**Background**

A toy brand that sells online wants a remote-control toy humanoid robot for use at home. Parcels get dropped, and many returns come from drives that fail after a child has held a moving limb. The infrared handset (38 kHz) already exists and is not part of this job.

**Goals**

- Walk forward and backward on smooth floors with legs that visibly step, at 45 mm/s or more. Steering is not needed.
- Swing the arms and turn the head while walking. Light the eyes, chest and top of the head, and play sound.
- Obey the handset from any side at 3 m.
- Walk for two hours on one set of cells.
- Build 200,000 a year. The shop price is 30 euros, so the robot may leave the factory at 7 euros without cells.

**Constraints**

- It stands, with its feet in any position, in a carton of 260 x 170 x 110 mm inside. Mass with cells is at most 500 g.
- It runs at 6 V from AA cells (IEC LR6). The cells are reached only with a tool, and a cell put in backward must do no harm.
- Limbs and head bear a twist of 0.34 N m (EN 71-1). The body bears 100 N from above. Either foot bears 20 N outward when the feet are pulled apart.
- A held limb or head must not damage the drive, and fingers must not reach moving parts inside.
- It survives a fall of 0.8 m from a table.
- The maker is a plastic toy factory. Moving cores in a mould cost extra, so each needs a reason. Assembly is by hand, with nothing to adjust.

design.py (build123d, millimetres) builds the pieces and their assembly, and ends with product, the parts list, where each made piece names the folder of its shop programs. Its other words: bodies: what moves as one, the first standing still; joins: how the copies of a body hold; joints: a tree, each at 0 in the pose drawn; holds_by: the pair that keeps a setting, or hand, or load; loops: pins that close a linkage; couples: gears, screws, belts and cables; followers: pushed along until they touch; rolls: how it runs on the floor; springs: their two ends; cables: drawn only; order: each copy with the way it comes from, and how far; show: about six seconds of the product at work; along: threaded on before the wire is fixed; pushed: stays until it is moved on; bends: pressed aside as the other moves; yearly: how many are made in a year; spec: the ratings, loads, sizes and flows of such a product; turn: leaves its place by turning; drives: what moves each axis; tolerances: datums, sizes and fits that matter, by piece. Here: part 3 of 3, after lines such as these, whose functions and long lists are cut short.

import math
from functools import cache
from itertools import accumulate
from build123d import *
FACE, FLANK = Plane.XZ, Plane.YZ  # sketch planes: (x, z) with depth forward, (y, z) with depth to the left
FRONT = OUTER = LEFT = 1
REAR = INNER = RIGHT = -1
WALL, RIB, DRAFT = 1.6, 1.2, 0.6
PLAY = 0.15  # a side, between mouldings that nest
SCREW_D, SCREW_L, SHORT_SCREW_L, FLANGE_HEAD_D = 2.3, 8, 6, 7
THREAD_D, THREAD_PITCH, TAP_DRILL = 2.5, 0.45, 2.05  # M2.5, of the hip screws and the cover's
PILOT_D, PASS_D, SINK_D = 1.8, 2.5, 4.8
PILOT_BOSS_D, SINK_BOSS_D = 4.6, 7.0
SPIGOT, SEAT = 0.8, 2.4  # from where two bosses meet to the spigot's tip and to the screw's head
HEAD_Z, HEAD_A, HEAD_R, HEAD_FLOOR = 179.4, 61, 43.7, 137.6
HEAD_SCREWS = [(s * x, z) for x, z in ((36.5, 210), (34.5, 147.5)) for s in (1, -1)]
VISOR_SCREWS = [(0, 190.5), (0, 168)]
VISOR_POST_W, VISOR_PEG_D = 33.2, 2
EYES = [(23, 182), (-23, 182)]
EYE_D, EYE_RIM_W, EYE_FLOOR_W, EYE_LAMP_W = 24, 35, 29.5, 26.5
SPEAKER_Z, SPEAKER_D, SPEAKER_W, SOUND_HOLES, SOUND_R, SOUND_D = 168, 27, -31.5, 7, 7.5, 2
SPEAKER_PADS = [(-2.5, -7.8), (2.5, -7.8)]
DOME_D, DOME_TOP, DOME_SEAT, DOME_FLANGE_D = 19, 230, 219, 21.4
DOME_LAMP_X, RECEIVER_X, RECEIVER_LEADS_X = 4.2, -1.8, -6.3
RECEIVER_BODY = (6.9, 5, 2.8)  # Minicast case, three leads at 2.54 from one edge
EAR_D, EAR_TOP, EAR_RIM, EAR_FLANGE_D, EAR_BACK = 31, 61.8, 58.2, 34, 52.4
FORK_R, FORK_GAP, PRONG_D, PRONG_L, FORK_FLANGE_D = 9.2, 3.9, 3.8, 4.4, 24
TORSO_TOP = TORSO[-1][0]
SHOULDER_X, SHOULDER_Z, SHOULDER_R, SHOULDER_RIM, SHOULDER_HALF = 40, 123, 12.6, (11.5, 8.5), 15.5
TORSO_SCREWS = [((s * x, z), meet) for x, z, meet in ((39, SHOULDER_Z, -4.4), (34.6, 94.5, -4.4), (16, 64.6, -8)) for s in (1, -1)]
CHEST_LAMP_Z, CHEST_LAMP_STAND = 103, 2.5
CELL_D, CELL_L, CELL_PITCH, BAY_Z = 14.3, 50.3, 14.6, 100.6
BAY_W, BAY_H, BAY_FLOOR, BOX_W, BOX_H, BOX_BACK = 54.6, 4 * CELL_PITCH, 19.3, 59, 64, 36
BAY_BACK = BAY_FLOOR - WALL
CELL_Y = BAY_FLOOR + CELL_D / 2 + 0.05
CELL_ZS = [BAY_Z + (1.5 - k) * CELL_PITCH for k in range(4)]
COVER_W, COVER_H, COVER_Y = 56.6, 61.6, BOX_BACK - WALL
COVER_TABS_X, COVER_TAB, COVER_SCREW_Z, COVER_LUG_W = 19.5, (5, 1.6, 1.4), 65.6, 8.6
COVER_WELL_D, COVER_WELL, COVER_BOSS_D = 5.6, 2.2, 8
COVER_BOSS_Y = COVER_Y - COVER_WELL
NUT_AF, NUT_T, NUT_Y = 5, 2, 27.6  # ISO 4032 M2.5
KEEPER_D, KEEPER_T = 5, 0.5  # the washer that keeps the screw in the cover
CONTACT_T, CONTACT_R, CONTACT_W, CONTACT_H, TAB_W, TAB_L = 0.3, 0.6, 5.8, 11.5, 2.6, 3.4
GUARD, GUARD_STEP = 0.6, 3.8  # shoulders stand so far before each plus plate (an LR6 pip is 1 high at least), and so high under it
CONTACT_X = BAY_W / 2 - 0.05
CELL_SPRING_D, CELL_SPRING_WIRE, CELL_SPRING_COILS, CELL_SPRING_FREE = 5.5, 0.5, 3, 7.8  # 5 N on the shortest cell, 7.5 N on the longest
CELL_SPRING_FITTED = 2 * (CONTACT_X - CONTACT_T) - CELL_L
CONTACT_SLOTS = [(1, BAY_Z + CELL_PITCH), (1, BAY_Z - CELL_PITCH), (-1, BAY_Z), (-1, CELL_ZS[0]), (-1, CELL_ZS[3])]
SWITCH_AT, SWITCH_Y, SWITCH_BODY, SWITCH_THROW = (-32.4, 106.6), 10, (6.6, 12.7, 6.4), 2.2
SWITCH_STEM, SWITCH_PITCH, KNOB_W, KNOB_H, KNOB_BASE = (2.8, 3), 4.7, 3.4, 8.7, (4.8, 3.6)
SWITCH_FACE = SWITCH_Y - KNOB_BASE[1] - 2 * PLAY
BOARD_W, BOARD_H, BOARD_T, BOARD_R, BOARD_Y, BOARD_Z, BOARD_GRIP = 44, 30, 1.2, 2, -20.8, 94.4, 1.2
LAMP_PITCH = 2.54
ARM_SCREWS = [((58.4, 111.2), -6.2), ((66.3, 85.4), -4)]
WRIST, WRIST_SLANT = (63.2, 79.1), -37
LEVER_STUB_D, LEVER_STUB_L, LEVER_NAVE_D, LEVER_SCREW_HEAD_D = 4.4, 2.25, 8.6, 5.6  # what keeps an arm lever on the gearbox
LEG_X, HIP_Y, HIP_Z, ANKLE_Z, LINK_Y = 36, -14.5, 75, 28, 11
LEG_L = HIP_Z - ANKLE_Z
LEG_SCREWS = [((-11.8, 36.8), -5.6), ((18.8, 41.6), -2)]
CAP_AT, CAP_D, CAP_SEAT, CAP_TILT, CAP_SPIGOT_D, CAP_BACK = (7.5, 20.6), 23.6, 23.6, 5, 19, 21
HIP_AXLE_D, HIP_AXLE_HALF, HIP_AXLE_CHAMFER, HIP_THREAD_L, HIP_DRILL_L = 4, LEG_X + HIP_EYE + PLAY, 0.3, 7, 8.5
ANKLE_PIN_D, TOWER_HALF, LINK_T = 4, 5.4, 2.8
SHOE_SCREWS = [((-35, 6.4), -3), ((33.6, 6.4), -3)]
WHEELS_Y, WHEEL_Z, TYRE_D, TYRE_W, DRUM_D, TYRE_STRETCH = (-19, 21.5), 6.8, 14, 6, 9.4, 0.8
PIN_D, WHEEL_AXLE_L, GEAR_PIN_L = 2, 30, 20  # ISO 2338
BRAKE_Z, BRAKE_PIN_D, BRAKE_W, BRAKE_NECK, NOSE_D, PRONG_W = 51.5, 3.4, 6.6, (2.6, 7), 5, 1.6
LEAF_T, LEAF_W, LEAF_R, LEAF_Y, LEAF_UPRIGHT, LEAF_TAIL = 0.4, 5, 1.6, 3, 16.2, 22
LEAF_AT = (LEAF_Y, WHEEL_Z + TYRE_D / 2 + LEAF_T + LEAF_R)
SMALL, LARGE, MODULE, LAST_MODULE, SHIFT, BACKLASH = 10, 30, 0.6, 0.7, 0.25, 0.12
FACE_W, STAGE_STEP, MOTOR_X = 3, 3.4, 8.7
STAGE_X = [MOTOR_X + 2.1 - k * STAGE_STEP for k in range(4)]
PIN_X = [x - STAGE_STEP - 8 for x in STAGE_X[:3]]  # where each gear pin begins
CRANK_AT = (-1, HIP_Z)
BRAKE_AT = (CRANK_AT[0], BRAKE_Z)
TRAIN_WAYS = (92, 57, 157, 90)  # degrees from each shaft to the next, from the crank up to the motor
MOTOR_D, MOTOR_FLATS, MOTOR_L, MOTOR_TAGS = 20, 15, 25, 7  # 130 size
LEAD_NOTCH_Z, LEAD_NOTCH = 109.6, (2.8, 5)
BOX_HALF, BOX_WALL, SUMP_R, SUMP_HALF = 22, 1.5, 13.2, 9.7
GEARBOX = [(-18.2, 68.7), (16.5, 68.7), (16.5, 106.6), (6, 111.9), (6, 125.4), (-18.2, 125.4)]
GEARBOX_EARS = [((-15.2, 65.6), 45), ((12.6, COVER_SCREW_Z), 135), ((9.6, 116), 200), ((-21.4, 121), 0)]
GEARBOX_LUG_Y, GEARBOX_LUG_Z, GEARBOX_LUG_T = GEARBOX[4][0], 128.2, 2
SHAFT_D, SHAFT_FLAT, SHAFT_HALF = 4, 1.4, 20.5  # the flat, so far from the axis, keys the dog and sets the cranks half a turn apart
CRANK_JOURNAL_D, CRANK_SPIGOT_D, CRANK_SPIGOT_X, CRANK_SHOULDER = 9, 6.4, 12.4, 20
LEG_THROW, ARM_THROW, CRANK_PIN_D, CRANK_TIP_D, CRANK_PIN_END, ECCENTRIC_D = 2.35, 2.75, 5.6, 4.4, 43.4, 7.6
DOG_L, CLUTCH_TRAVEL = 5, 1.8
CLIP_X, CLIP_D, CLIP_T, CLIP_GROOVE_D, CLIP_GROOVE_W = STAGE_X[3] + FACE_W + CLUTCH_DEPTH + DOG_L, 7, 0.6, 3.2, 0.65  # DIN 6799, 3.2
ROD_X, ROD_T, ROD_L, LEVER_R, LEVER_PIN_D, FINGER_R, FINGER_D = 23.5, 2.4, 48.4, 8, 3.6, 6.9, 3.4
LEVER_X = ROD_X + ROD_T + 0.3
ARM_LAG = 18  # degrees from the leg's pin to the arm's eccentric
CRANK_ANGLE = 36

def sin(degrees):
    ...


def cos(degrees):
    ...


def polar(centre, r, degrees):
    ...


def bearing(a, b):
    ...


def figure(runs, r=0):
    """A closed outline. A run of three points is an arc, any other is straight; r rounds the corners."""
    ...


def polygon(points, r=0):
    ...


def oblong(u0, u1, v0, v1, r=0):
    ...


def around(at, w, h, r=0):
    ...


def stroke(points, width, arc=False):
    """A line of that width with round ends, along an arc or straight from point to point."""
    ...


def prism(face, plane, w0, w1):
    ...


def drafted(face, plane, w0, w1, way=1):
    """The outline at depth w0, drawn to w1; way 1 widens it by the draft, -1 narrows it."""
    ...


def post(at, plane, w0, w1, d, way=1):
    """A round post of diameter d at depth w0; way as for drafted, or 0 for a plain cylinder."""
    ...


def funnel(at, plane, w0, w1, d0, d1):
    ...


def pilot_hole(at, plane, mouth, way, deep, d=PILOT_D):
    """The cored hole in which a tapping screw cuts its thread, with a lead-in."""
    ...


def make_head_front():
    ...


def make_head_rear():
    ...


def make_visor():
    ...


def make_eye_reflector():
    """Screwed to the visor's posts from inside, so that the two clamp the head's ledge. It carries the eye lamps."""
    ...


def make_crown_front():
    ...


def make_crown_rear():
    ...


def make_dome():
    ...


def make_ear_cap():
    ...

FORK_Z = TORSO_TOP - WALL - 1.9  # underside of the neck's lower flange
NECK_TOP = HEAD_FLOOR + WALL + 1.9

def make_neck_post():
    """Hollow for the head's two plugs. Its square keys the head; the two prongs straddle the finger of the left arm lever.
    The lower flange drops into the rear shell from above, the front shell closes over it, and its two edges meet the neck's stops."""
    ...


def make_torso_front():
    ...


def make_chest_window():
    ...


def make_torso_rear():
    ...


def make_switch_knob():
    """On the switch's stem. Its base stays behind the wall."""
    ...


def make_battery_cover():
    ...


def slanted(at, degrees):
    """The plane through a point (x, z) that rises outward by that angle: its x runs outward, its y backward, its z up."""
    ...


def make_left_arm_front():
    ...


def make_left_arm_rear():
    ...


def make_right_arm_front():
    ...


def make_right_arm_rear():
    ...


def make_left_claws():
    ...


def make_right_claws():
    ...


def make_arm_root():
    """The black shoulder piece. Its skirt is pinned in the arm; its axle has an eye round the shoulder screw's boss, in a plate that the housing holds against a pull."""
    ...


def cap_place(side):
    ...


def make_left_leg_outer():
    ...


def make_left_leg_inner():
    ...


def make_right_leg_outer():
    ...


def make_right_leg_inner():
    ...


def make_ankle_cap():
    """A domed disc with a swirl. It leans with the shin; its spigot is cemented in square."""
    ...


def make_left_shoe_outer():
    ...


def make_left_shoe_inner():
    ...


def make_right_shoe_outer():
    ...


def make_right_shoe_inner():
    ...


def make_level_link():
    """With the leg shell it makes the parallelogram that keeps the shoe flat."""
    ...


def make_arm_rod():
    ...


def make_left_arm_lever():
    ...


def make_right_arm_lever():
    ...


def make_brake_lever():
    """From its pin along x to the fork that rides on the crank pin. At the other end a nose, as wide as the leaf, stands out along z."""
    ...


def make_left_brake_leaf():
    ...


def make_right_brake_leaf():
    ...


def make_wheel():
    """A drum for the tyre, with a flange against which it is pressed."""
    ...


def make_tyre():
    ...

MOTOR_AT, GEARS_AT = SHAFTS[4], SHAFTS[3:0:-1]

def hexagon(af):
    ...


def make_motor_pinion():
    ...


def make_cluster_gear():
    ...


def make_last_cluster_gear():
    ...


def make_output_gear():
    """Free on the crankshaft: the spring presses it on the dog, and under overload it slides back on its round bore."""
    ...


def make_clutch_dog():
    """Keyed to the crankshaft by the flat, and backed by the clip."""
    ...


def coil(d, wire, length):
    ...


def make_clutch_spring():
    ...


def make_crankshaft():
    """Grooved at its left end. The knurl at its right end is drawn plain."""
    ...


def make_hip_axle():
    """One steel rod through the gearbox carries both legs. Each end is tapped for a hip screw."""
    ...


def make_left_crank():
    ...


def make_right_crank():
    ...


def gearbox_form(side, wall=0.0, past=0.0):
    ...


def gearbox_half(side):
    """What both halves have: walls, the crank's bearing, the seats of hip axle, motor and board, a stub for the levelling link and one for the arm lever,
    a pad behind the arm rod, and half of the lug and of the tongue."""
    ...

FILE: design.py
def lead_notch():
    """Where the motor's leads leave the case, at the seam."""
    return prism(oblong(GEARBOX[0][0] - 1, GEARBOX[0][0] + BOX_WALL + 0.5, LEAD_NOTCH_Z - LEAD_NOTCH[1] / 2, LEAD_NOTCH_Z + LEAD_NOTCH[1] / 2), FLANK, 1, -LEAD_NOTCH[0])


def gearbox_ear(at, toward, side, thick):
    return drafted(stroke([polar(at, r, toward) for r in (0, 2, 4)], PILOT_BOSS_D + 2 if side == LEFT else PILOT_BOSS_D + 0.2), FLANK, side * thick, 0) - gearbox_form(side, BOX_WALL / 2, 1)


def pin_seat(k, side):
    """The blind seat of a gear pin in its boss, with a lead-in, and the core that hollows the boss from outside."""
    at = GEARS_AT[k]
    mouth, floor = (STAGE_X[k] + FACE_W + 0.2, PIN_X[k] + GEAR_PIN_L + 0.1) if side == LEFT else (STAGE_X[k + 1] - 0.4, PIN_X[k])
    return [post(at, FLANK, floor, mouth, PIN_D + 0.04) + funnel(at, FLANK, mouth, mouth + side * 0.8, PIN_D + 0.7, PIN_D - 0.2), post(at, FLANK, floor + side * 1.4, side * (BOX_HALF + 1), 2)]

def make_gearbox_case():
    """The right half, which carries the motor, the three gear pins and the hip axle."""
    with BuildPart() as case:
        add(gearbox_half(RIGHT))
        for at, toward in GEARBOX_EARS:
            add([gearbox_ear(at, toward, RIGHT, 7), post(at, FLANK, 0, SPIGOT, PILOT_BOSS_D, 0)])
        add([post(at, FLANK, STAGE_X[k + 1] - 0.4, 1 - BOX_HALF, PIN_D + 2.2) for k, at in enumerate(GEARS_AT)])
        add([lead_notch(), *(cut for k in range(3) for cut in pin_seat(k, RIGHT))], mode=Mode.SUBTRACT)
        add([pilot_hole(at, FLANK, SPIGOT, RIGHT, 8) for at, _ in GEARBOX_EARS], mode=Mode.SUBTRACT)
    return case.part


def make_gearbox_lid():
    with BuildPart() as lid:
        add(gearbox_half(LEFT))
        add([gearbox_ear(at, toward, LEFT, SEAT) for at, toward in GEARBOX_EARS])
        add([post(at, FLANK, x + FACE_W + 0.2, BOX_HALF - 1, PIN_D + 2.2) for at, x in zip(GEARS_AT, STAGE_X)])
        add([cut for k in range(3) for cut in pin_seat(k, LEFT)], mode=Mode.SUBTRACT)
        add([post(at, FLANK, 0, SPIGOT + 0.05, PILOT_BOSS_D + 0.15, 0) + post(at, FLANK, 0, SEAT, PASS_D, 0) for at, _ in GEARBOX_EARS], mode=Mode.SUBTRACT)
    return lid.part


# ---------------------------------------------------------------- battery contacts and board

TAB_SHANK = WALL - CONTACT_R  # straight part of the solder tab, in the bay's floor
TAB_FLAT = TAB_SHANK + (CONTACT_R + CONTACT_T / 2) * math.pi / 2 + TAB_L


def strip(start, heading, steps, thick=CONTACT_T, inside=CONTACT_R):
    """The side view of a bent strip: steps are lengths, and between them bends in degrees to the left."""
    left, right, at, r = [], [], start, inside + thick / 2
    edge = lambda p, a, s: polar(p, s * thick / 2, a + 90)
    for k, step in enumerate(steps):
        if k % 2:
            way = math.copysign(90, step)
            centre = polar(at, r, heading + way)
            marks = [(polar(centre, r, a - way), a) for a in (heading, heading + step / 2, heading + step)]
        else:
            marks = [(at, heading), (polar(at, step, heading), heading)]
        left.append([edge(*mark, 1) for mark in marks])
        right.append([edge(*mark, -1) for mark in marks[::-1]])
        at, heading = marks[-1]
    return figure(left + right[::-1])


def contact_plate(cells):
    """The outline of a plate across that many cells: height above the bay's floor, and width. A bridge is a T, whose bar lies over the guard's step."""
    stem, half, corner, bar = CONTACT_W / 2, (CONTACT_W + (cells - 1) * CELL_PITCH) / 2, 1, GUARD_STEP + 0.3
    side = [(0, stem), *([(bar, stem), (bar, half)] if cells > 1 else []), (CONTACT_H - corner, half), (CONTACT_H, half - corner)]
    return [(high, -wide) for high, wide in side] + side[::-1]


def contact(cells, bent=True):
    """A flat plate that the bay's end wall backs: x points to the cells, y up from the floor. The tab passes the floor and is bent over behind it."""
    tab = [TAB_SHANK, 90, TAB_L] if bent else [TAB_FLAT]
    with BuildPart() as part:
        add(prism(polygon(contact_plate(cells)), FLANK, 0, CONTACT_T))
        add(prism(strip((CONTACT_T / 2, 0), -90, tab), Plane.XY, -TAB_W / 2, TAB_W / 2))
    return part.part


def make_bridge_contact():
    return contact(2)


def make_end_contact():
    return contact(1)


def make_cell_spring():
    """At each cell's minus end; it presses the plus end on the opposite plate."""
    return coil(CELL_SPRING_D, CELL_SPRING_WIRE, CELL_SPRING_FITTED)


BOARD_LAMP = (0, CHEST_LAMP_Z - BOARD_Z)
SOCKETS = {"supply": (-15.4, 3, 2), "motor": (-7.2, 2, 2), "head": (8.8, 7, 1), "eyes": (17.7, 3, 1)}  # JST PH and SH along the top edge: x, poles, pitch


def make_board():
    with BuildPart() as board:
        with BuildSketch():
            RectangleRounded(BOARD_W, BOARD_H, BOARD_R)
            with Locations(*((BOARD_LAMP[0] + s * LAMP_PITCH / 2, BOARD_LAMP[1]) for s in (1, -1))):
                Circle(0.45, mode=Mode.SUBTRACT)
        extrude(amount=BOARD_T)
    return board.part


# ---------------------------------------------------------------- bought parts

def round_part(section):
    """A turned body from its half section (r, z)."""
    with BuildPart() as part:
        with BuildSketch(Plane.XZ):
            add(polygon(section))
        revolve(axis=Axis.Z)
    return part.part


def screw(d, length, head_d, head_h, point, flange=0):
    """A pan-head screw with a cross recess."""
    r, head = d / 2, head_d / 2
    rim = [(flange / 2, 0), (flange / 2, 0.5), (head, 0.5)] if flange else [(head, 0)]
    with BuildPart() as part:
        add(round_part([(0, -length), (point[0], -length), (r, point[1] - length), (r, 0), *rim, (head, head_h * 0.55), (head * 0.66, head_h), (0, head_h)]))
        with BuildSketch(Plane.XY.offset(head_h)):
            Rectangle(head_d * 0.55, 0.6)
            Rectangle(0.6, head_d * 0.55)
        extrude(amount=-head_h * 0.6, mode=Mode.SUBTRACT)
    return part.part


def make_tapping_screw(length=SCREW_L, flange=0):
    return screw(SCREW_D, length, 4.4, 1.9, (0.25, 1.84), flange)


def make_cover_screw():
    return screw(THREAD_D, SHORT_SCREW_L, 5, 2.1, (0.95, 0.3))


def make_hip_screw():
    return screw(THREAD_D, SHORT_SCREW_L, 4.4, 1.9, (0.95, 0.3), FLANGE_HEAD_D)


def make_clutch_clip():
    """Open toward +x."""
    with BuildPart() as clip:
        with BuildSketch():
            Circle(CLIP_D / 2)
            Circle(CLIP_GROOVE_D / 2, mode=Mode.SUBTRACT)
            add(polygon([(0, -1.35), (1.2, -1.35), (4, -1.5), (4, 1.5), (1.2, 1.35), (0, 1.35)]), mode=Mode.SUBTRACT)
            for s in (1, -1):
                add(figure([[(0, 0)], [polar((0, 0), 2.4, s * a) for a in (80, 115, 150)]]), mode=Mode.SUBTRACT)
        extrude(amount=CLIP_T)
    return clip.part


def make_cover_nut():
    with BuildPart() as nut:
        extrude(hexagon(NUT_AF), amount=NUT_T)
        Cylinder(1.25, 3 * NUT_T, mode=Mode.SUBTRACT)
    return nut.part


def make_screw_keeper():
    return round_part([(1.25, 0), (KEEPER_D / 2, 0), (KEEPER_D / 2, KEEPER_T), (1.25, KEEPER_T)])


def make_dowel(length):
    return round_part([(0, 0), (PIN_D / 2 - 0.2, 0), (PIN_D / 2, 0.2), (PIN_D / 2, length - 0.2), (PIN_D / 2 - 0.2, length), (0, length)])


def make_cell():
    return round_part([(0, 0), (6.75, 0), (CELL_D / 2, 0.5), (CELL_D / 2, 48.6), (6.75, 49.1), (2.55, 49.1), (2.55, CELL_L), (0, CELL_L)])


def make_lamp(d, high):
    with BuildPart() as lamp:
        Cylinder(d / 2 + 0.4, 1, align=(Align.CENTER, Align.CENTER, Align.MIN))
        Cylinder(d / 2, high, align=(Align.CENTER, Align.CENTER, Align.MIN))
        fillet(lamp.edges().sort_by(Axis.Z)[-1], d / 2 - 0.05)
        with Locations((LAMP_PITCH / 2, 0, 0), (-LAMP_PITCH / 2, 0, 0)):
            Box(0.5, 0.5, 4, align=(Align.CENTER, Align.CENTER, Align.MAX))
    return lamp.part


def make_receiver():
    """Lying on its back, lens up. Its three leads leave one edge and are bent down."""
    (long, wide, thick), knee = RECEIVER_BODY, RECEIVER_LEADS_X - RECEIVER_X
    with BuildPart() as receiver:
        Box(long, wide, thick, align=(Align.CENTER, Align.CENTER, Align.MIN))
        with Locations((0.7, 0, thick)):
            Sphere(2)
        lead = polygon([(0.5 - long / 2, 1), (0.5 - long / 2, 1.4), (knee - 0.2, 1.4), (knee - 0.2, -4), (knee + 0.2, -4), (knee + 0.2, 1)])
        add([prism(lead, FACE, k * LAMP_PITCH - 0.25, k * LAMP_PITCH + 0.25) for k in (-1, 0, 1)])
    return receiver.part


def make_speaker():
    r = SPEAKER_D / 2
    with BuildPart() as speaker:
        add(round_part([(0, 1.2), (r - 2.5, 0.4), (r - 2.5, 0), (r, 0), (r, 2), (r - 4, 2.8), (6.5, 2.8), (6.5, 5.4), (0, 5.4)]))
        add([post(at, Plane.XY, 2.5, 3.4, 2, 0) for at in SPEAKER_PADS])
    return speaker.part


def make_motor_case():
    with BuildPart() as case:
        with BuildSketch():
            Circle(MOTOR_D / 2)
            Rectangle(MOTOR_D, MOTOR_FLATS, mode=Mode.INTERSECT)
        extrude(amount=-MOTOR_L)
        add([post((0, 0), Plane.XY, 0, 1.6, 6, 0), post((0, 0), Plane.XY, -MOTOR_L, -MOTOR_L - 2, 10, 0)])
        add([prism(around((s * MOTOR_TAGS, 0), 0.4, 2), Plane.XY, -MOTOR_L, -MOTOR_L - 2.2) for s in (1, -1)])
        add(post((0, 0), Plane.XY, 2, -MOTOR_L, PIN_D + 0.04, 0), mode=Mode.SUBTRACT)
    return case.part


def make_motor_shaft():
    return round_part([(0, -MOTOR_L), (PIN_D / 2, -MOTOR_L), (PIN_D / 2, 9.3), (PIN_D / 2 - 0.2, 9.5), (0, 9.5)])


def make_switch_body():
    wide, long, deep = SWITCH_BODY
    with BuildPart() as body:
        Box(wide, long, deep, align=(Align.CENTER, Align.CENTER, Align.MAX))
        with Locations(*((0, k * SWITCH_PITCH, -deep) for k in (-1, 0, 1))):
            Box(1.2, 0.6, 4, align=(Align.CENTER, Align.CENTER, Align.MAX))
        Box(SWITCH_STEM[0] + 0.1, SWITCH_STEM[0] + SWITCH_THROW, 2, align=(Align.CENTER, Align.CENTER, Align.MAX), mode=Mode.SUBTRACT)
    return body.part


def make_switch_stem():
    wide, high = SWITCH_STEM
    with BuildPart() as stem:
        with Locations((0, 0, -2)):
            Box(wide, wide, high + 2, align=(Align.CENTER, Align.CENTER, Align.MIN))
    return stem.part


# ---------------------------------------------------------------- the linkage at a crank angle

def crank_pin(side, angle=CRANK_ANGLE):
    return polar(CRANK_AT, side * LEG_THROW, angle)


def eccentric(side, angle=CRANK_ANGLE):
    return polar(CRANK_AT, side * ARM_THROW, angle - ARM_LAG)


def hip_angle(side, angle=CRANK_ANGLE):
    return bearing((HIP_Y, HIP_Z), crank_pin(side, angle))


def brake_angle(side, angle=CRANK_ANGLE):
    """Of the lever in its leg, in which the crank pin only runs to and fro."""
    return bearing(BRAKE_AT, (HIP_Y + math.dist((HIP_Y, HIP_Z), crank_pin(side, angle)), HIP_Z)) - 90


def leaf_angle(side):
    """The degrees by which the lever's nose holds the leaf back."""
    ankle, in_leg = (HIP_Y, ANKLE_Z), polar(BRAKE_AT, BRAKE_Z - ANKLE_Z, brake_angle(side) - 90)
    nose = polar(ankle, math.dist(ankle, in_leg), bearing(ankle, in_leg) + hip_angle(side))
    return max(0, math.floor(90 - bearing(LEAF_AT, nose) + math.degrees(math.asin((LEAF_R + LEAF_T + NOSE_D / 2) / math.dist(LEAF_AT, nose)))))


def arm_angle(side, angle=CRANK_ANGLE):
    axle, reach = (0, SHOULDER_Z), math.dist((0, SHOULDER_Z), eccentric(side, angle))
    return bearing(axle, eccentric(side, angle)) + 180 - math.degrees(math.acos((LEVER_R ** 2 + reach ** 2 - ROD_L ** 2) / (2 * LEVER_R * reach)))


def lever_pin(side):
    return polar((0, SHOULDER_Z), -LEVER_R, arm_angle(side))


def neck_angle(angle=CRANK_ANGLE):
    return math.degrees(math.asin(-FINGER_R * sin(arm_angle(LEFT, angle)) / FORK_R))


def swing(joint):
    """The range of a joint over one turn of the crank, counted from where it stands."""
    values = [joint(angle) - joint(CRANK_ANGLE) for angle in range(360)]
    return [math.floor(min(values) * 2 - 0.2) / 2, math.ceil(max(values) * 2 + 0.2) / 2]


# Where the first tooth of motor pinion, cluster gears and output gear points, so that each pair meshes
GEAR_ANGLES = list(accumulate(TRAIN_WAYS, lambda wheel, way: way + 180 + 180 / SMALL + (way - wheel) * LARGE / SMALL, initial=CRANK_ANGLE))[::-1]


# ---------------------------------------------------------------- places

def about(at, axis, degrees):
    return Pos(at) * Location((0, 0, 0), axis, degrees) * Pos(-Vector(at))


def across(x, at, degrees=0, way=1):
    """For a piece whose z runs across the robot, to the left (1) or right (-1); its x is turned that far from +y toward +z."""
    return Plane((x, *at), (0, cos(degrees), sin(degrees)), (way, 0, 0)).location


def facing(at, y, way):
    """For a piece whose z points backward (1) or forward (-1)."""
    return Plane((at[0], y, at[1]), (1, 0, 0), (0, way, 0)).location


def point(place, *xyz):
    return list((place * Pos(*xyz)).position)


def heading(place, *xyz):
    return list((place * Pos(*xyz)).position - place.position)


SIDES = {LEFT: "left", RIGHT: "right"}
HEAD = Rot(0, 0, neck_angle())
ARM = {s: about((0, 0, SHOULDER_Z), (1, 0, 0), arm_angle(s)) for s in SIDES}
LEG = {s: about((0, HIP_Y, HIP_Z), (1, 0, 0), hip_angle(s)) * Pos(s * LEG_X, 0, 0) for s in SIDES}
FOOT = {s: Pos(s * LEG_X, LEG_L * sin(hip_angle(s)), LEG_L * (1 - cos(hip_angle(s)))) for s in SIDES}
WHEELS = [(s, y) for s in SIDES for y in WHEELS_Y]
BRAKE = {s: LEG[s] * across(s * (LINK_T + 0.1), BRAKE_AT, 90 + brake_angle(s), -s) for s in SIDES}
BOARD = facing((0, BOARD_Z), BOARD_Y, -1)
CONTACTS = [Plane((s * CONTACT_X, BAY_FLOOR, z), (-s, 0, 0), (0, 0, -s)).location for s, z in CONTACT_SLOTS]
MINUS_ENDS = [across(s * (CONTACT_X - CONTACT_T), (CELL_Y, z), 0, -s) for s, z in zip((LEFT, RIGHT) * 2, CELL_ZS)]
SLIDER = facing((SWITCH_AT[0], SWITCH_AT[1] + SWITCH_THROW / 2), SWITCH_FACE, 1)

if __name__ == "__main__":
    tapping_screw, visor_screw, lever_screw = make_tapping_screw(), make_tapping_screw(SHORT_SCREW_L, FLANGE_HEAD_D), make_tapping_screw(SHORT_SCREW_L, LEVER_SCREW_HEAD_D)
    hip_screw, brake_lever = make_hip_screw(), make_brake_lever()
    ear_cap, arm_root, ankle_cap, level_link, arm_rod = make_ear_cap(), make_arm_root(), make_ankle_cap(), make_level_link(), make_arm_rod()
    wheel, tyre, wheel_axle, gear_pin, cluster_gear = make_wheel(), make_tyre(), make_dowel(WHEEL_AXLE_L), make_dowel(GEAR_PIN_L), make_cluster_gear()
    bridge_contact, end_contact, cell_spring, cell, lamp = make_bridge_contact(), make_end_contact(), make_cell_spring(), make_cell(), make_lamp(5, 8.6)
    assembly = Compound(children=[
        Location() * make_torso_rear(),  # Torso rear-1
        Location() * make_torso_front(),  # Torso front-1
        Location() * make_chest_window(),  # Chest window-1
        *[facing(at, SEAT - meet, 1) * tapping_screw for at, meet in TORSO_SCREWS],  # Torso screw
        Location() * make_battery_cover(),  # Battery cover-1
        facing((0, COVER_SCREW_Z), BOX_BACK - COVER_WELL, 1) * make_cover_screw(),  # Cover screw-1
        facing((0, COVER_SCREW_Z), COVER_BOSS_Y, -1) * make_screw_keeper(),  # Screw keeper-1
        facing((0, COVER_SCREW_Z), NUT_Y, 1) * make_cover_nut(),  # Cover nut-1
        *[place * bridge_contact for place in CONTACTS[:3]],  # Bridge contact
        *[place * end_contact for place in CONTACTS[3:]],  # End contact
        *[place * cell_spring for place in MINUS_ENDS],  # Cell spring
        *[place * Pos(0, 0, CELL_SPRING_FITTED) * cell for place in MINUS_ENDS],  # Cell
        facing(SWITCH_AT, SWITCH_FACE, 1) * make_switch_body(),  # Switch body-1
        SLIDER * make_switch_stem(),  # Switch stem-1
        SLIDER * Pos(0, 0, PLAY) * make_switch_knob(),  # Switch knob-1
        BOARD * make_board(),  # Board-1
        BOARD * Pos(*BOARD_LAMP, BOARD_T + CHEST_LAMP_STAND) * lamp,  # Chest lamp-1

        Location() * make_gearbox_case(),  # Gearbox case-1
        Location() * make_gearbox_lid(),  # Gearbox lid-1
        *[across(SEAT, at) * tapping_screw for at, _ in GEARBOX_EARS],  # Gearbox screw
        facing((0, GEARBOX_LUG_Z), GEARBOX_LUG_Y - 0.05, -1) * tapping_screw,  # Lug screw-1
        *[across(x, at) * gear_pin for x, at in zip(PIN_X, GEARS_AT)],  # Gear pin
        across(MOTOR_X, MOTOR_AT) * make_motor_case(),  # Motor case-1
        across(MOTOR_X, MOTOR_AT) * make_motor_shaft(),  # Motor shaft-1
        across(STAGE_X[0] - 0.4, MOTOR_AT, GEAR_ANGLES[0]) * make_motor_pinion(),  # Motor pinion-1
        *[across(STAGE_X[k], GEARS_AT[k], GEAR_ANGLES[k + 1]) * cluster_gear for k in range(2)],  # Cluster gear
        across(STAGE_X[2], GEARS_AT[2], GEAR_ANGLES[3]) * make_last_cluster_gear(),  # Last cluster gear-1
        across(STAGE_X[3] + FACE_W, CRANK_AT, CRANK_ANGLE, RIGHT) * make_output_gear(),  # Output gear-1
        across(CLIP_X, CRANK_AT, CRANK_ANGLE, RIGHT) * make_clutch_dog(),  # Clutch dog-1
        across(CLIP_X, CRANK_AT, CRANK_ANGLE) * make_clutch_clip(),  # Clutch clip-1
        across(-CRANK_SHOULDER, CRANK_AT) * make_clutch_spring(),  # Clutch spring-1
        across(0, CRANK_AT, CRANK_ANGLE) * make_crankshaft(),  # Crankshaft-1
        across(0, CRANK_AT, CRANK_ANGLE) * make_left_crank(),  # Left crank-1
        across(0, CRANK_AT, CRANK_ANGLE + 180, RIGHT) * make_right_crank(),  # Right crank-1
        across(0, (HIP_Y, HIP_Z)) * make_hip_axle(),  # Hip axle-1
        *[across(s * (BOX_HALF + LEVER_STUB_L), (0, SHOULDER_Z), 0, s) * lever_screw for s in SIDES],  # Lever screw
        *[across(s * ROD_X, eccentric(s), bearing(eccentric(s), lever_pin(s)), s) * arm_rod for s in SIDES],  # Arm rod

        HEAD * make_neck_post(),  # Neck post-1
        HEAD * make_head_rear(),  # Head rear-1
        HEAD * make_head_front(),  # Head front-1
        *[HEAD * facing(at, SEAT, 1) * tapping_screw for at in HEAD_SCREWS],  # Head screw
        HEAD * make_visor(),  # Visor-1
        HEAD * make_eye_reflector(),  # Eye reflector-1
        *[HEAD * facing(at, -VISOR_POST_W, 1) * visor_screw for at in VISOR_SCREWS],  # Visor screw
        HEAD * make_crown_front(),  # Crown front-1
        HEAD * make_crown_rear(),  # Crown rear-1
        HEAD * Pos(0, 0, DOME_SEAT) * make_dome(),  # Dome-1
        *[HEAD * across(s * EAR_BACK, (0, HEAD_Z), 0, s) * ear_cap for s in SIDES],  # Ear cap
        *[HEAD * facing(at, 1 - EYE_LAMP_W, -1) * lamp for at in EYES],  # Eye lamp
        HEAD * Pos(DOME_LAMP_X, 0, DOME_SEAT) * make_lamp(3, 5.16),  # Dome lamp-1
        HEAD * Pos(RECEIVER_X, 0, DOME_SEAT) * make_receiver(),  # Receiver-1
        HEAD * facing((0, SPEAKER_Z), -SPEAKER_W, -1) * make_speaker(),  # Speaker-1

        *[ARM[s] * Rot(0, 0, 90 - 90 * s) * arm_root for s in SIDES],  # Arm root
        across(LEVER_X, (0, SHOULDER_Z), arm_angle(LEFT)) * make_left_arm_lever(),  # Left arm lever-1
        across(-LEVER_X, (0, SHOULDER_Z), arm_angle(RIGHT), RIGHT) * make_right_arm_lever(),  # Right arm lever-1
        ARM[LEFT] * make_left_arm_front(),  # Left arm front-1
        ARM[LEFT] * make_left_arm_rear(),  # Left arm rear-1
        ARM[RIGHT] * make_right_arm_front(),  # Right arm front-1
        ARM[RIGHT] * make_right_arm_rear(),  # Right arm rear-1
        ARM[LEFT] * slanted(WRIST, WRIST_SLANT).location * make_left_claws(),  # Left claws-1
        ARM[RIGHT] * Rot(0, 0, 180) * slanted(WRIST, WRIST_SLANT).location * make_right_claws(),  # Right claws-1
        *[ARM[s] * facing((s * x, z), SEAT - meet, 1) * tapping_screw for s in SIDES for (x, z), meet in ARM_SCREWS],  # Arm screw

        LEG[LEFT] * make_left_leg_outer(),  # Left leg outer-1
        LEG[LEFT] * make_left_leg_inner(),  # Left leg inner-1
        LEG[RIGHT] * make_right_leg_outer(),  # Right leg outer-1
        LEG[RIGHT] * make_right_leg_inner(),  # Right leg inner-1
        *[LEG[s] * across(s * (meet - SEAT), at, 0, -s) * tapping_screw for s in SIDES for at, meet in LEG_SCREWS],  # Leg screw
        *[LEG[s] * cap_place(s * half) * ankle_cap for s in SIDES for half in (OUTER, INNER)],  # Ankle cap
        *[across(s * HIP_AXLE_HALF, (HIP_Y, HIP_Z), 0, s) * hip_screw for s in SIDES],  # Hip screw
        *[BRAKE[s] * brake_lever for s in SIDES],  # Brake lever
        FOOT[LEFT] * across(0, LEAF_AT) * make_left_brake_leaf(),  # Left brake leaf-1
        FOOT[RIGHT] * across(0, LEAF_AT) * make_right_brake_leaf(),  # Right brake leaf-1
        *[across(s * (LEG_X + 0.1), (LINK_Y, HIP_Z), hip_angle(s) - 90, s) * level_link for s in SIDES],  # Level link
        FOOT[LEFT] * make_left_shoe_outer(),  # Left shoe outer-1
        FOOT[LEFT] * make_left_shoe_inner(),  # Left shoe inner-1
        FOOT[RIGHT] * make_right_shoe_outer(),  # Right shoe outer-1
        FOOT[RIGHT] * make_right_shoe_inner(),  # Right shoe inner-1
        *[FOOT[s] * across(s * (meet - SEAT), at, 0, -s) * tapping_screw for s in SIDES for at, meet in SHOE_SCREWS],  # Shoe screw
        *[FOOT[s] * across(-WHEEL_AXLE_L / 2, (y, WHEEL_Z)) * wheel_axle for s, y in WHEELS],  # Wheel axle
        *[FOOT[s] * across(0, (y, WHEEL_Z)) * wheel for s, y in WHEELS],  # Wheel
        *[FOOT[s] * across(0, (y, WHEEL_Z)) * tyre for s, y in WHEELS],  # Tyre
    ])


# ---------------------------------------------------------------- the product

def made(material, finish, *names, **more):
    return {name: {"folder": name.lower().replace(" ", "_"), "material": material, "finish": finish, **more} for name in names}


def bought(what, *names, **more):
    return {name: {"bought": what, **more} for name in names}


def shank(d, pitch):
    return [{"male": True, "d": d, "pitch": pitch, "from": [0, 0, 0], "to": [0, 0, -SHORT_SCREW_L]}]


def copies(name, *numbers):
    return [f"{name}-{n}" for n in numbers]


def put(names, way=None, travel=30):
    return {"put": [names] if isinstance(names, str) else names, **({"from": way, "travel": travel} if way else {})}


def hinge(name, on, moves, at, span=None, axis=(1, 0, 0)):
    return {"name": name, "type": "hinge", "on": on, "moves": moves, "at": list(at), "axis": list(axis), **({"range": span} if span else {})}


def limbs(s):
    """Bodies, joints, loops, joins and order of the arm and the leg on one side."""
    side, title, n = SIDES[s], SIDES[s].title(), 1 if s == LEFT else 2
    pair, inward, outward, behind = (2 * n - 1, 2 * n), [-s, 0, 0], [s, 0, 0], heading(ARM[s], 0, 1, 0)
    arm, leg, shoe, link, rod, brake = (f"{side} {body}" for body in ("arm", "leg", "shoe", "link", "rod", "brake lever"))
    root, lever, claws, leaf = f"Arm root-{n}", f"{title} arm lever-1", f"{title} claws-1", f"{title} brake leaf-1"
    arms, legs, shoes = ([f"{title} {piece} {half}-1" for half in halves] for piece, halves in (("arm", ("front", "rear")), ("leg", ("outer", "inner")), ("shoe", ("outer", "inner"))))
    wheels = [(f"{side} {end} wheel", k, point(FOOT[s], 0, y, WHEEL_Z)) for end, k, y in zip(("front", "rear"), pair, WHEELS_Y)]
    stride, rod_x, link_x = swing(lambda a: hip_angle(s, a)), s * (ROD_X + ROD_T / 2), s * (LEG_X + LINK_T / 2)
    return {
        "bodies": {arm: [root, lever, claws, *arms, *copies("Arm screw", *pair)], rod: [f"Arm rod-{n}"], link: [f"Level link-{n}"], brake: [f"Brake lever-{n}"],
                   leg: [*legs, *copies("Leg screw", *pair), *copies("Ankle cap", *pair)], shoe: [*shoes, *copies("Shoe screw", *pair), *copies("Wheel axle", *pair), leaf],
                   **{name: [f"Wheel-{k}", f"Tyre-{k}"] for name, k, _ in wheels}},
        "joints": [hinge(f"{side} shoulder", "torso", arm, (s * SHOULDER_X, 0, SHOULDER_Z), swing(lambda a: arm_angle(s, a))),
                   hinge(f"{side} hip", "torso", leg, (s * (BOX_HALF + HIP_AXLE_HALF) / 2, HIP_Y, HIP_Z), stride),
                   hinge(f"{side} ankle", leg, shoe, point(FOOT[s], 0, HIP_Y, ANKLE_Z), [-stride[1], -stride[0]]),
                   hinge(f"{side} link pivot", "torso", link, (link_x, LINK_Y, HIP_Z), stride),
                   hinge(f"{side} brake pivot", leg, brake, point(BRAKE[s], 0, 0, LINK_T / 2), swing(lambda a: brake_angle(s, a))),
                   hinge(f"{side} eccentric", "crank", rod, (rod_x, *eccentric(s))),
                   *(hinge(name, shoe, name, at) for name, _, at in wheels)],
        "loops": [{"between": [leg, "crank"], "type": "slot", "at": [s * (CRANK_PIN_END - 2), *crank_pin(s)], "axis": [1, 0, 0], "along": heading(LEG[s], 0, 1, 0)},
                  {"between": [brake, "crank"], "type": "slot", "at": [link_x, *crank_pin(s)], "axis": [1, 0, 0], "along": heading(BRAKE[s], 1, 0, 0)},
                  {"between": [link, shoe], "at": point(FOOT[s], s * LINK_T / 2, LINK_Y, ANKLE_Z), "axis": [1, 0, 0]},
                  {"between": [rod, arm], "at": [rod_x, *lever_pin(s)], "axis": [1, 0, 0]}],
        "joins": [[lever, root, "press"], [f"{title} crank-1", "Crankshaft-1", "press"], *([f"Ankle cap-{k}", half, "glue"] for k, half in zip(pair, legs)),
                  *([f"Tyre-{k}", f"Wheel-{k}", "press"] for k in pair)],
        "order": [*({"group": name, "steps": [put(f"Wheel-{k}"), put(f"Tyre-{k}", [-1, 0, 0], 12)]} for name, k, _ in wheels),
                  {"group": leg, "steps": [put(legs[0]), put(shoes[0], inward), put(copies("Wheel axle", *pair), inward, 35), *(put(f"@{name}", inward, 35) for name, _, _ in wheels),
                                           *(put(piece, inward, 25) for piece in (f"Level link-{n}", f"Brake lever-{n}", leaf)), put(shoes[1], inward), put(copies("Shoe screw", *pair), inward),
                                           put(legs[1], inward, 40), put(copies("Leg screw", *pair), inward), put(f"Ankle cap-{pair[0]}", outward, 10), put(f"Ankle cap-{pair[1]}", inward, 10)]},
                  {"group": arm, "steps": [put(arms[0]), put(root, behind), put(claws, behind), put(arms[1], behind), put(copies("Arm screw", *pair), behind)]}],
        "mounting": [put(f"Arm rod-{n}", outward, 25), put(lever, outward, 25), put(f"Lever screw-{n}", outward, 20), put(f"@{leg}", outward, 40), put(f"Hip screw-{n}", outward, 20), put(f"@{arm}", outward, 40)],
    }


def wire(d, colour, start, way, *marks):
    """A lead from a point of the torso through (body, point, direction) marks."""
    return {"d": d, "finish": f"{colour} plastic", "through": [["torso", list(start), list(way)], *([body, list(at), list(to)] for body, at, to in marks)]}


def pole(socket, k):
    """Where a wire leaves the plug in one of the board's sockets, counted from pin 1."""
    x, poles, pitch = SOCKETS[socket]
    return (x - (k - (poles - 1) / 2) * pitch, BOARD_Y - BOARD_T - 0.6 - pitch, BOARD_Z + BOARD_H / 2)


def head_wires():
    """Two ready-made harnesses, ten wires in all, rise over the gearbox, pass the neck and hang slack in the head. A link joins the eyes' cathodes."""
    legs = (LAMP_PITCH / 2, -LAMP_PITCH / 2)
    left, right = ([((x + u, 5 - EYE_LAMP_W, z), FORWARD) for u in legs] for x, z in EYES)
    receiver = [((RECEIVER_LEADS_X, k * LAMP_PITCH, DOME_SEAT - 4), UP) for k in (-1, 0, 1)]
    dome = [((DOME_LAMP_X + u, 0, DOME_SEAT - 4), UP) for u in legs]
    speaker = [((x, -SPEAKER_W - 3.4, SPEAKER_Z + z), BACKWARD) for x, z in SPEAKER_PADS]
    starts = [pole(socket, k) for socket in ("eyes", "head") for k in range(SOCKETS[socket][1])]
    colours = ["red", "blue", "red", "red", "blue", "grey", "white", "orange", "black", "yellow"]
    for k, (start, (end, way), colour) in enumerate(zip(starts, [*left, right[1], *dome, *speaker, *receiver], colours)):
        x, y = (1.5 - k // 3) * 1.2, (k % 3 - 1) * 1.2
        bow = ((x + end[0]) / 2, end[1] / 3 + (8 + y if way == UP else 0), (NECK_TOP + end[2]) / 2 + 4)
        yield wire(0.8, colour, start, UP, ("torso", (start[0], start[1] + 1, 121), (0, 0.3, 1)), ("torso", (x + 3.6 + x / 2, -11, 128.2 - y), (-0.5, 1, 0)), ("torso", (x, y, FORK_Z + 1), UP),
                   ("head", point(HEAD, x, y, NECK_TOP + 2), UP), ("head", point(HEAD, *bow), heading(HEAD, end[0] - x, end[1] - y, end[2] - NECK_TOP)), ("head", point(HEAD, *end), heading(HEAD, *way)))
    link = [(left[1][0], BACKWARD), ((0, 14 - EYE_LAMP_W, EYES[0][1]), TO_RIGHT), (right[0][0], FORWARD)]
    yield {"d": 0.8, "finish": "blue plastic", "through": [["head", point(HEAD, *at), heading(HEAD, *way)] for at, way in link]}

def power_wires():
    """Cells to switch to board and back to the cells, outside the fence of the right arm rod. The motor's pair stays in the gearbox as far as its front wall."""
    plus, minus = ((1 - CONTACT_X + TAB_L / 2, BAY_BACK - 0.8, z) for _, z in CONTACT_SLOTS[3:])
    common, on = ((SWITCH_AT[0], SWITCH_FACE - SWITCH_BODY[2] - 3, SWITCH_AT[1] + z) for z in (0, SWITCH_PITCH))
    lead = lambda colour, start, way, *marks: wire(1, colour, start, way, *(("torso", *mark) for mark in marks))
    leads = [lead("red", plus, DOWN, ((-26, 13.5, 115.5), (-0.6, -1, -0.6)), ((-28.4, 7.5, 112.8), (0, -1, -0.5)), ((-28.4, -0.5, 108), (0, -1, -0.5)), (common, (-1, -0.3, 0))),
             lead("red", pole("supply", 0), UP, ((-18.5, -23.5, 116.5), (-1, 0.3, 0)), ((-28, -16, 113), (-0.6, 1, -0.2)), (on, BACKWARD)),
             lead("black", pole("supply", 2), UP, ((-21, -23.5, 114.5), (-1, 0.4, 0)), ((-28.5, -16, 108), (-0.3, 1, -1)), ((-29.2, -7, 96.5), (0, 1, -0.7)), ((-29.2, 5, 91), (0, 1, -0.3)),
                  ((-27, 12.5, 88.7), (1, 1, -0.2)), (minus, DOWN))]
    for k, (colour, s) in enumerate((("yellow", -1), ("green", 1))):
        start, tag, z = pole("motor", k), (MOTOR_X - MOTOR_L - 2.2, MOTOR_AT[0] + s * MOTOR_TAGS, MOTOR_AT[1]), LEAD_NOTCH_Z - s * 0.4
        leads += [lead(colour, start, UP, ((start[0] + 3, -22.4, 114.5), (1, 0.6, 0)), ((-0.8 - 1.1 * k, -17.6, z), (0, 1, -1)), ((-6, -13, z - 3 - k / 2), TO_RIGHT),
                       ((-15, -12.6, z - 3 - k / 2), TO_RIGHT), ((-19.5, -12.6 + 6 * k, 109 - k), (0, k, 1 - 0.7 * k)), ((tag[0] - 0.4, *tag[1:]), UP))]
    return leads


LEFT_SIDE, RIGHT_SIDE = limbs(LEFT), limbs(RIGHT)
TO_LEFT, TO_RIGHT, FORWARD, BACKWARD, UP, DOWN = [1, 0, 0], [-1, 0, 0], [0, -1, 0], [0, 1, 0], [0, 0, 1], [0, 0, -1]
FACEWARD, NAPEWARD = heading(HEAD, 0, -1, 0), heading(HEAD, 0, 1, 0)
GEARS = ["Cluster gear-1", "Cluster gear-2", "Last cluster gear-1"]
SPRUNG = list(zip(copies("Cell spring", 1, 2, 3, 4), ("Bridge contact-1", "Bridge contact-3", "Bridge contact-2", "End contact-2")))
MOTOR = "DC motor size 130 with knurled shaft, 6 V 0.35 A, 9000 rpm at 1 mN m"
SWITCH = "slide switch SS-12D10, 2 A at 125 V"
RATIO = (LARGE / SMALL) ** 4
LOST_STROKE = 2.5  # the linkage's play, and the roll before a brake bites
STEP = 2 * LEG_L * LEG_THROW / math.dist((HIP_Y, HIP_Z), CRANK_AT) - LOST_STROKE  # two to each turn of the crank: 51 mm/s

product = {
    "name": "Remote-control toy walking robot",
    "yearly": 200000,
    "pieces": {
        **made("ABS", "white plastic", "Head front", "Head rear", "Torso front", "Torso rear", "Battery cover", "Gearbox case", "Gearbox lid",
               *(f"{side} {piece}" for side in ("Left", "Right") for piece in ("arm front", "arm rear", "leg outer", "leg inner"))),
        **made("ABS", "black plastic", "Crown front", "Crown rear", "Ear cap", "Arm root", "Ankle cap", *(f"{side} {piece}" for side in ("Left", "Right") for piece in ("claws", "shoe outer", "shoe inner"))),
        **made("ABS", "grey plastic", "Neck post"),
        **made("ABS", "red plastic", "Switch knob"),
        **made("ABS", "#0a48c8 plastic", "Eye reflector"),
        **made("PC", "#3c8cff clear plastic", "Visor"),
        **made("PC", "#0a5ce0 translucent plastic", "Dome", "Chest window"),
        **made("acetal (POM)", "white plastic", "Motor pinion", "Cluster gear", "Last cluster gear", "Output gear", "Left crank", "Right crank",
               "Arm rod", "Left arm lever", "Right arm lever", "Level link", "Brake lever", "Wheel"),
        **made("PA6", "white plastic", "Clutch dog"),
        **made("rubber NR", "black rubber", "Tyre"),
        **made("free-cutting steel 11SMnPb30", "steel", "Crankshaft", "Hip axle"),
        **made("stainless spring steel 301", "stainless steel", "Left brake leaf", "Right brake leaf", flexible=True),
        **made("spring steel", "steel", "Clutch spring"),
        **made("spring steel", "nickel", "Cell spring"),
        **made("steel DC01", "nickel", "Bridge contact", "End contact", set=True),
        **made("FR4", "green", "Board"),
        **bought(f"TAPPING {SCREW_D}x{SCREW_L}", "Head screw", "Torso screw", "Arm screw", "Shoe screw", finish="blackened steel"),
        **bought(f"TAPPING {SCREW_D}x{SCREW_L}", "Leg screw", "Gearbox screw", "Lug screw"),
        **bought(f"washer-head tapping screw {SCREW_D} x {SHORT_SCREW_L}", "Visor screw", finish="nickel", material="steel", grams=0.4, threads=shank(SCREW_D, -1)),
        **bought(f"washer-head tapping screw {SCREW_D} x {SHORT_SCREW_L}, head {LEVER_SCREW_HEAD_D}", "Lever screw", finish="nickel", material="steel", grams=0.35, threads=shank(SCREW_D, -1)),
        **bought(f"washer-head screw M{THREAD_D} x {SHORT_SCREW_L} with locking patch", "Hip screw", finish="nickel", material="steel", grams=0.5, threads=shank(THREAD_D, THREAD_PITCH)),
        **bought(f"DIN6799 {CLIP_GROOVE_D}", "Clutch clip"),
        **bought("ISO7045 M2.5x6", "Cover screw"),
        **bought("ISO4032 M2.5", "Cover nut"),
        **bought(f"nylon retaining washer for M2.5, {KEEPER_D} x {KEEPER_T}", "Screw keeper", finish="white plastic", material="PA6", grams=0.01),
        **bought(f"ISO2338 {PIN_D}x{GEAR_PIN_L}", "Gear pin"),
        **bought(f"ISO2338 {PIN_D}x{WHEEL_AXLE_L}", "Wheel axle"),
        **bought("CELL AA", "Cell", grams=23),
        **bought("LED 5", "Eye lamp", "Chest lamp"),
        **bought("LED 3", "Dome lamp"),
        **bought(MOTOR, "Motor case", finish="zinc steel", material="steel", grams=17),
        **bought(MOTOR, "Motor shaft", finish="steel", material="steel", grams=0.9),
        **bought(SWITCH, "Switch body", finish="steel", material="steel", grams=1.5),
        **bought(SWITCH, "Switch stem", finish="black plastic", material="PA6", grams=0.2),
        **bought("infrared receiver 38 kHz, 3.3 V", "Receiver", finish="black plastic", material="epoxy", grams=0.3),
        **bought(f"speaker {SPEAKER_D} mm, 8 ohm 0.25 W", "Speaker", finish="steel", material="steel", grams=5),
    },
    "bodies": {
        "torso": ["Torso rear-1"],
        "head": ["Neck post-1", "Head rear-1", "Head front-1", "Visor-1", "Eye reflector-1", "Crown front-1", "Crown rear-1", "Dome-1", "Dome lamp-1", "Receiver-1", "Speaker-1",
                 *copies("Head screw", 1, 2, 3, 4), *copies("Visor screw", 1, 2), *copies("Ear cap", 1, 2), *copies("Eye lamp", 1, 2)],
        "crank": ["Crankshaft-1", "Left crank-1", "Right crank-1", "Clutch dog-1", "Clutch clip-1", "Clutch spring-1"],
        "output gear": ["Output gear-1"],  # it also turns on the shaft while the clutch slips
        "rotor": ["Motor shaft-1", "Motor pinion-1"],
        **{f"gear {k + 1}": [gear] for k, gear in enumerate(GEARS)},
        "slider": ["Switch stem-1", "Switch knob-1"],
        **LEFT_SIDE["bodies"], **RIGHT_SIDE["bodies"],
    },
    "joins": [
        ["Motor pinion-1", "Motor shaft-1", "press"], ["Hip axle-1", "Gearbox case-1", "press"], ["Switch knob-1", "Switch stem-1", "press"],
        *([contact, "Torso rear-1", "stake"] for contact in copies("Bridge contact", 1, 2, 3) + copies("End contact", 1, 2)),  # the tab is bent over
        *([spring, contact, "solder"] for spring, contact in SPRUNG),
        ["Crown front-1", "Head front-1", "glue"], ["Switch body-1", "Torso rear-1", "glue"], ["Chest window-1", "Torso front-1", "glue"], ["Chest lamp-1", "Board-1", "solder"],
        *([part, "Head rear-1", "glue"] for part in ("Crown rear-1", "Speaker-1", "Dome lamp-1", "Receiver-1")), *([lamp, "Eye reflector-1", "glue"] for lamp in copies("Eye lamp", 1, 2)),
        *LEFT_SIDE["joins"], *RIGHT_SIDE["joins"],
    ],
    "joints": [
        hinge("crank", "torso", "crank", (0, *CRANK_AT)),
        *(hinge(f"gear {k + 1}", "torso", f"gear {k + 1}", (STAGE_X[k], *at)) for k, at in enumerate(GEARS_AT)),
        {"name": "clutch", "type": "slide", "on": "crank", "moves": "output gear", "at": [STAGE_X[3], *CRANK_AT], "axis": TO_RIGHT, "range": [0, CLUTCH_TRAVEL]},
        hinge("rotor", "torso", "rotor", (MOTOR_X, *MOTOR_AT)),
        hinge("neck", "torso", "head", (0, 0, TORSO_TOP), swing(neck_angle), UP),
        {"name": "switch", "type": "slide", "on": "torso", "moves": "slider", "at": [SWITCH_AT[0], SWITCH_FACE, SWITCH_AT[1]], "axis": UP, "range": [-SWITCH_THROW, 0],
         "holds_by": ["Switch stem-1", "Switch body-1"]},
        *LEFT_SIDE["joints"], *RIGHT_SIDE["joints"],
    ],
    "loops": LEFT_SIDE["loops"] + RIGHT_SIDE["loops"],
    # The left crank sits on a plain seat, so its bore is held to a closer band
    "tolerances": {"Left crank": {"features": [{"at": [0, 0, (CRANK_SPIGOT_X + SHAFT_HALF) / 2], "size": [-0.04, 0.03]}]}},
    "couples": [{"follows": follows, "drive": drive, "ratio": -LARGE / SMALL, "between": between} for follows, drive, between in (
        ("gear 3", "crank", [GEARS[2], "Output gear-1"]), ("gear 2", "gear 3", [GEARS[1], GEARS[2]]),
        ("gear 1", "gear 2", [GEARS[0], GEARS[1]]), ("rotor", "gear 1", ["Motor pinion-1", GEARS[0]]))],
    "springs": [{"copy": "Clutch spring-1", "from": ["crank", [-CRANK_SHOULDER, *CRANK_AT]], "to": ["output gear", [STAGE_X[3], *CRANK_AT]]},
                *({"copy": spring, "from": ["torso", point(end, 0, 0, 0)], "to": ["torso", point(end, 0, 0, CELL_SPRING_FITTED)]} for (spring, _), end in zip(SPRUNG, MINUS_ENDS))],
    "bends": [["Left brake leaf-1", "Brake lever-1"], ["Right brake leaf-1", "Brake lever-2"]],
    "followers": [{"joint": "neck", "between": ["Neck post-1", "Left arm lever-1"], "pushed": True}],
    # 1 mN m at 9000 rpm through four meshes of 90 % each; the clutch slips at the peak
    "drives": [{"joint": "crank", "by": ["Motor case-1", "Motor shaft-1"], "rated": round(0.001 * RATIO * 0.9 ** 4, 3), "peak": 0.06, "speed": round(9000 * 6 / RATIO), "brake": False}],
    "rolls": {"along": FORWARD, "wheels": [[f"{side} {end} wheel", f"Tyre-{2 * i + k + 1}"] for i, side in enumerate(SIDES.values()) for k, end in enumerate(("front", "rear"))]},
    # Rails: 6 V from four AA cells, through the 2 A slide switch (the only stop), a resettable fuse against shorts (holds 0.75 A, trips at 1.5 A) and a MOSFET against reversed leads:
    # 0.5 A at the motor's rated load with light and sound, 0.7 A at most while the clutch slips, 1 A as the motor starts, 1.5 A for an instant as it is reversed; 3.3 V from a regulator, 20 mA.
    # Motor: bridge of four MOSFETs (4 A; the motor starts with 0.8 A), 2-pole plug. Two small MOSFETs switch the upper pair from the ATtiny's outputs,
    # so the bridge is open while the motor coasts, and may be reversed at speed. The ATtiny reads a shunt under the bridge and stops the motor
    # when it has taken over 0.45 A for half a second. No brake and no encoder on the motor.
    # Eye lamps (3-pole plug) and dome lamp (7-pole plug): 6 V through a resistor each and one transistor. The chest lamp stands on the board and has its own transistor.
    # Speaker: 6 V through 27 ohm and a transistor, 7-pole plug. Infrared receiver: 3.3 V, to an input of the ATtiny, 7-pole plug.
    "cables": [*power_wires(), *head_wires()],
    "order": [
        *LEFT_SIDE["order"], *RIGHT_SIDE["order"],
        {"group": "motor", "steps": [put(["Motor case-1", "Motor shaft-1"]), put("Motor pinion-1", TO_LEFT, 12)]},
        {"group": "crankshaft", "steps": [put("Crankshaft-1"), put("Right crank-1", TO_RIGHT, 12)]},
        {"group": "eyes", "steps": [put("Eye reflector-1"), put(copies("Eye lamp", 1, 2), NAPEWARD, 20)]},
        {"group": "face", "steps": [put("Head front-1"), put("Visor-1", FACEWARD, 20), put("@eyes", NAPEWARD, 50), put(copies("Visor screw", 1, 2), NAPEWARD, 45)]},
        {"group": "head", "steps": [put("Head rear-1"), put("Speaker-1", FACEWARD, 45), put("Dome lamp-1", UP, 10), put("Receiver-1", UP, 10), put(copies("Ear cap", 1, 2), FACEWARD),
                                    put("Neck post-1", FACEWARD), put("@face", FACEWARD, 40), put(copies("Head screw", 1, 2, 3, 4), NAPEWARD, 40), put("Dome-1", UP, 15), put("Crown rear-1", UP, 25), put("Crown front-1", UP, 25)]},
        {"group": "board", "steps": [put("Board-1"), put("Chest lamp-1", FORWARD, 10)]},
        # The clip shuts the clutch while the case is open; gears, clutch and bearings are greased before the lid goes on
        {"group": "works", "steps": [
            put("Gearbox case-1"), put("Hip axle-1", TO_LEFT, 65), put(copies("Gear pin", 1, 2, 3), TO_LEFT, 40), put("@crankshaft", TO_RIGHT, 65), put("Clutch spring-1", TO_LEFT, 65),
            put("Output gear-1", TO_LEFT, 55), put("Clutch dog-1", TO_LEFT, 40), put("Clutch clip-1", [0, *polar((0, 0), -1, CRANK_ANGLE)], 8),
            put(GEARS[2], TO_LEFT, 40), put(GEARS[1], TO_LEFT, 40), put("@motor", TO_LEFT, 60), put(GEARS[0], TO_LEFT, 40), put("@board", TO_LEFT, 65), put("Gearbox lid-1", TO_LEFT, 45),
            put(copies("Gearbox screw", 1, 2, 3, 4), TO_LEFT, 50), put("Left crank-1", TO_LEFT, 35), *LEFT_SIDE["mounting"], *RIGHT_SIDE["mounting"]]},
        {"group": "chest", "steps": [put("Torso front-1"), put("Chest window-1", FORWARD, 15)]},
        {"group": "switch", "steps": [put(["Switch body-1", "Switch stem-1"]), put("Switch knob-1", BACKWARD, 8)]},
        *({"group": f"contact {n}", "steps": [put(contact), put(spring, heading(end, 0, 0, 1), 8)]} for n, ((spring, contact), end) in enumerate(zip(SPRUNG, MINUS_ENDS), 1)),
        put("Torso rear-1"), put("Cover nut-1", FORWARD, 45), put("@switch", FORWARD),
        *(put(f"@contact {n}", BACKWARD) for n in range(1, 5)), put("End contact-1", BACKWARD),
        put("@works", FORWARD, 90), put("Lug screw-1", FORWARD, 50), put("@head", UP, 15),
        # All four plugs go in now, with the board in the open; the front shell carries no lead
        put("@chest", FORWARD, 50), put(copies("Torso screw", 1, 2, 3, 4, 5, 6), BACKWARD, 40),
        *(put(cell, BACKWARD, 25) for cell in copies("Cell", 1, 2, 3, 4)),
        put("Screw keeper-1", BACKWARD, 10),  # the screw threads through it and then stays in the cover
        {"put": ["Battery cover-1"], "turn": {"at": [0, COVER_Y, BAY_Z + COVER_H / 2], "axis": [1, 0, 0], "angle": 12}, "path": [[0, 0.6, -2.6], [0, 20, 0]]},
        put("Cover screw-1", BACKWARD, 15),
    ],
    "show": [{"light": True, "seconds": 0.4}, {"move": {"crank": -1080, "roll": round(3 * 2 * STEP)}, "seconds": 3.6, "steady": True},
             {"move": {"crank": -360, "roll": round(2 * STEP)}, "seconds": 2.4, "steady": True}],
    "spec": {"size": [150, None, DOME_TOP], "grams": 430, "volts": 6,
             "loads": [*({"joint": joint, "newton_metres": 0.34} for joint in ("neck", "left shoulder", "left hip")),
                       {"on": "Left leg outer-1", "newtons": 20, "way": TO_LEFT, "at": point(LEG[LEFT], CAP_BACK, CAP_AT[0], 8)}]},  # a child pulls the feet apart
}
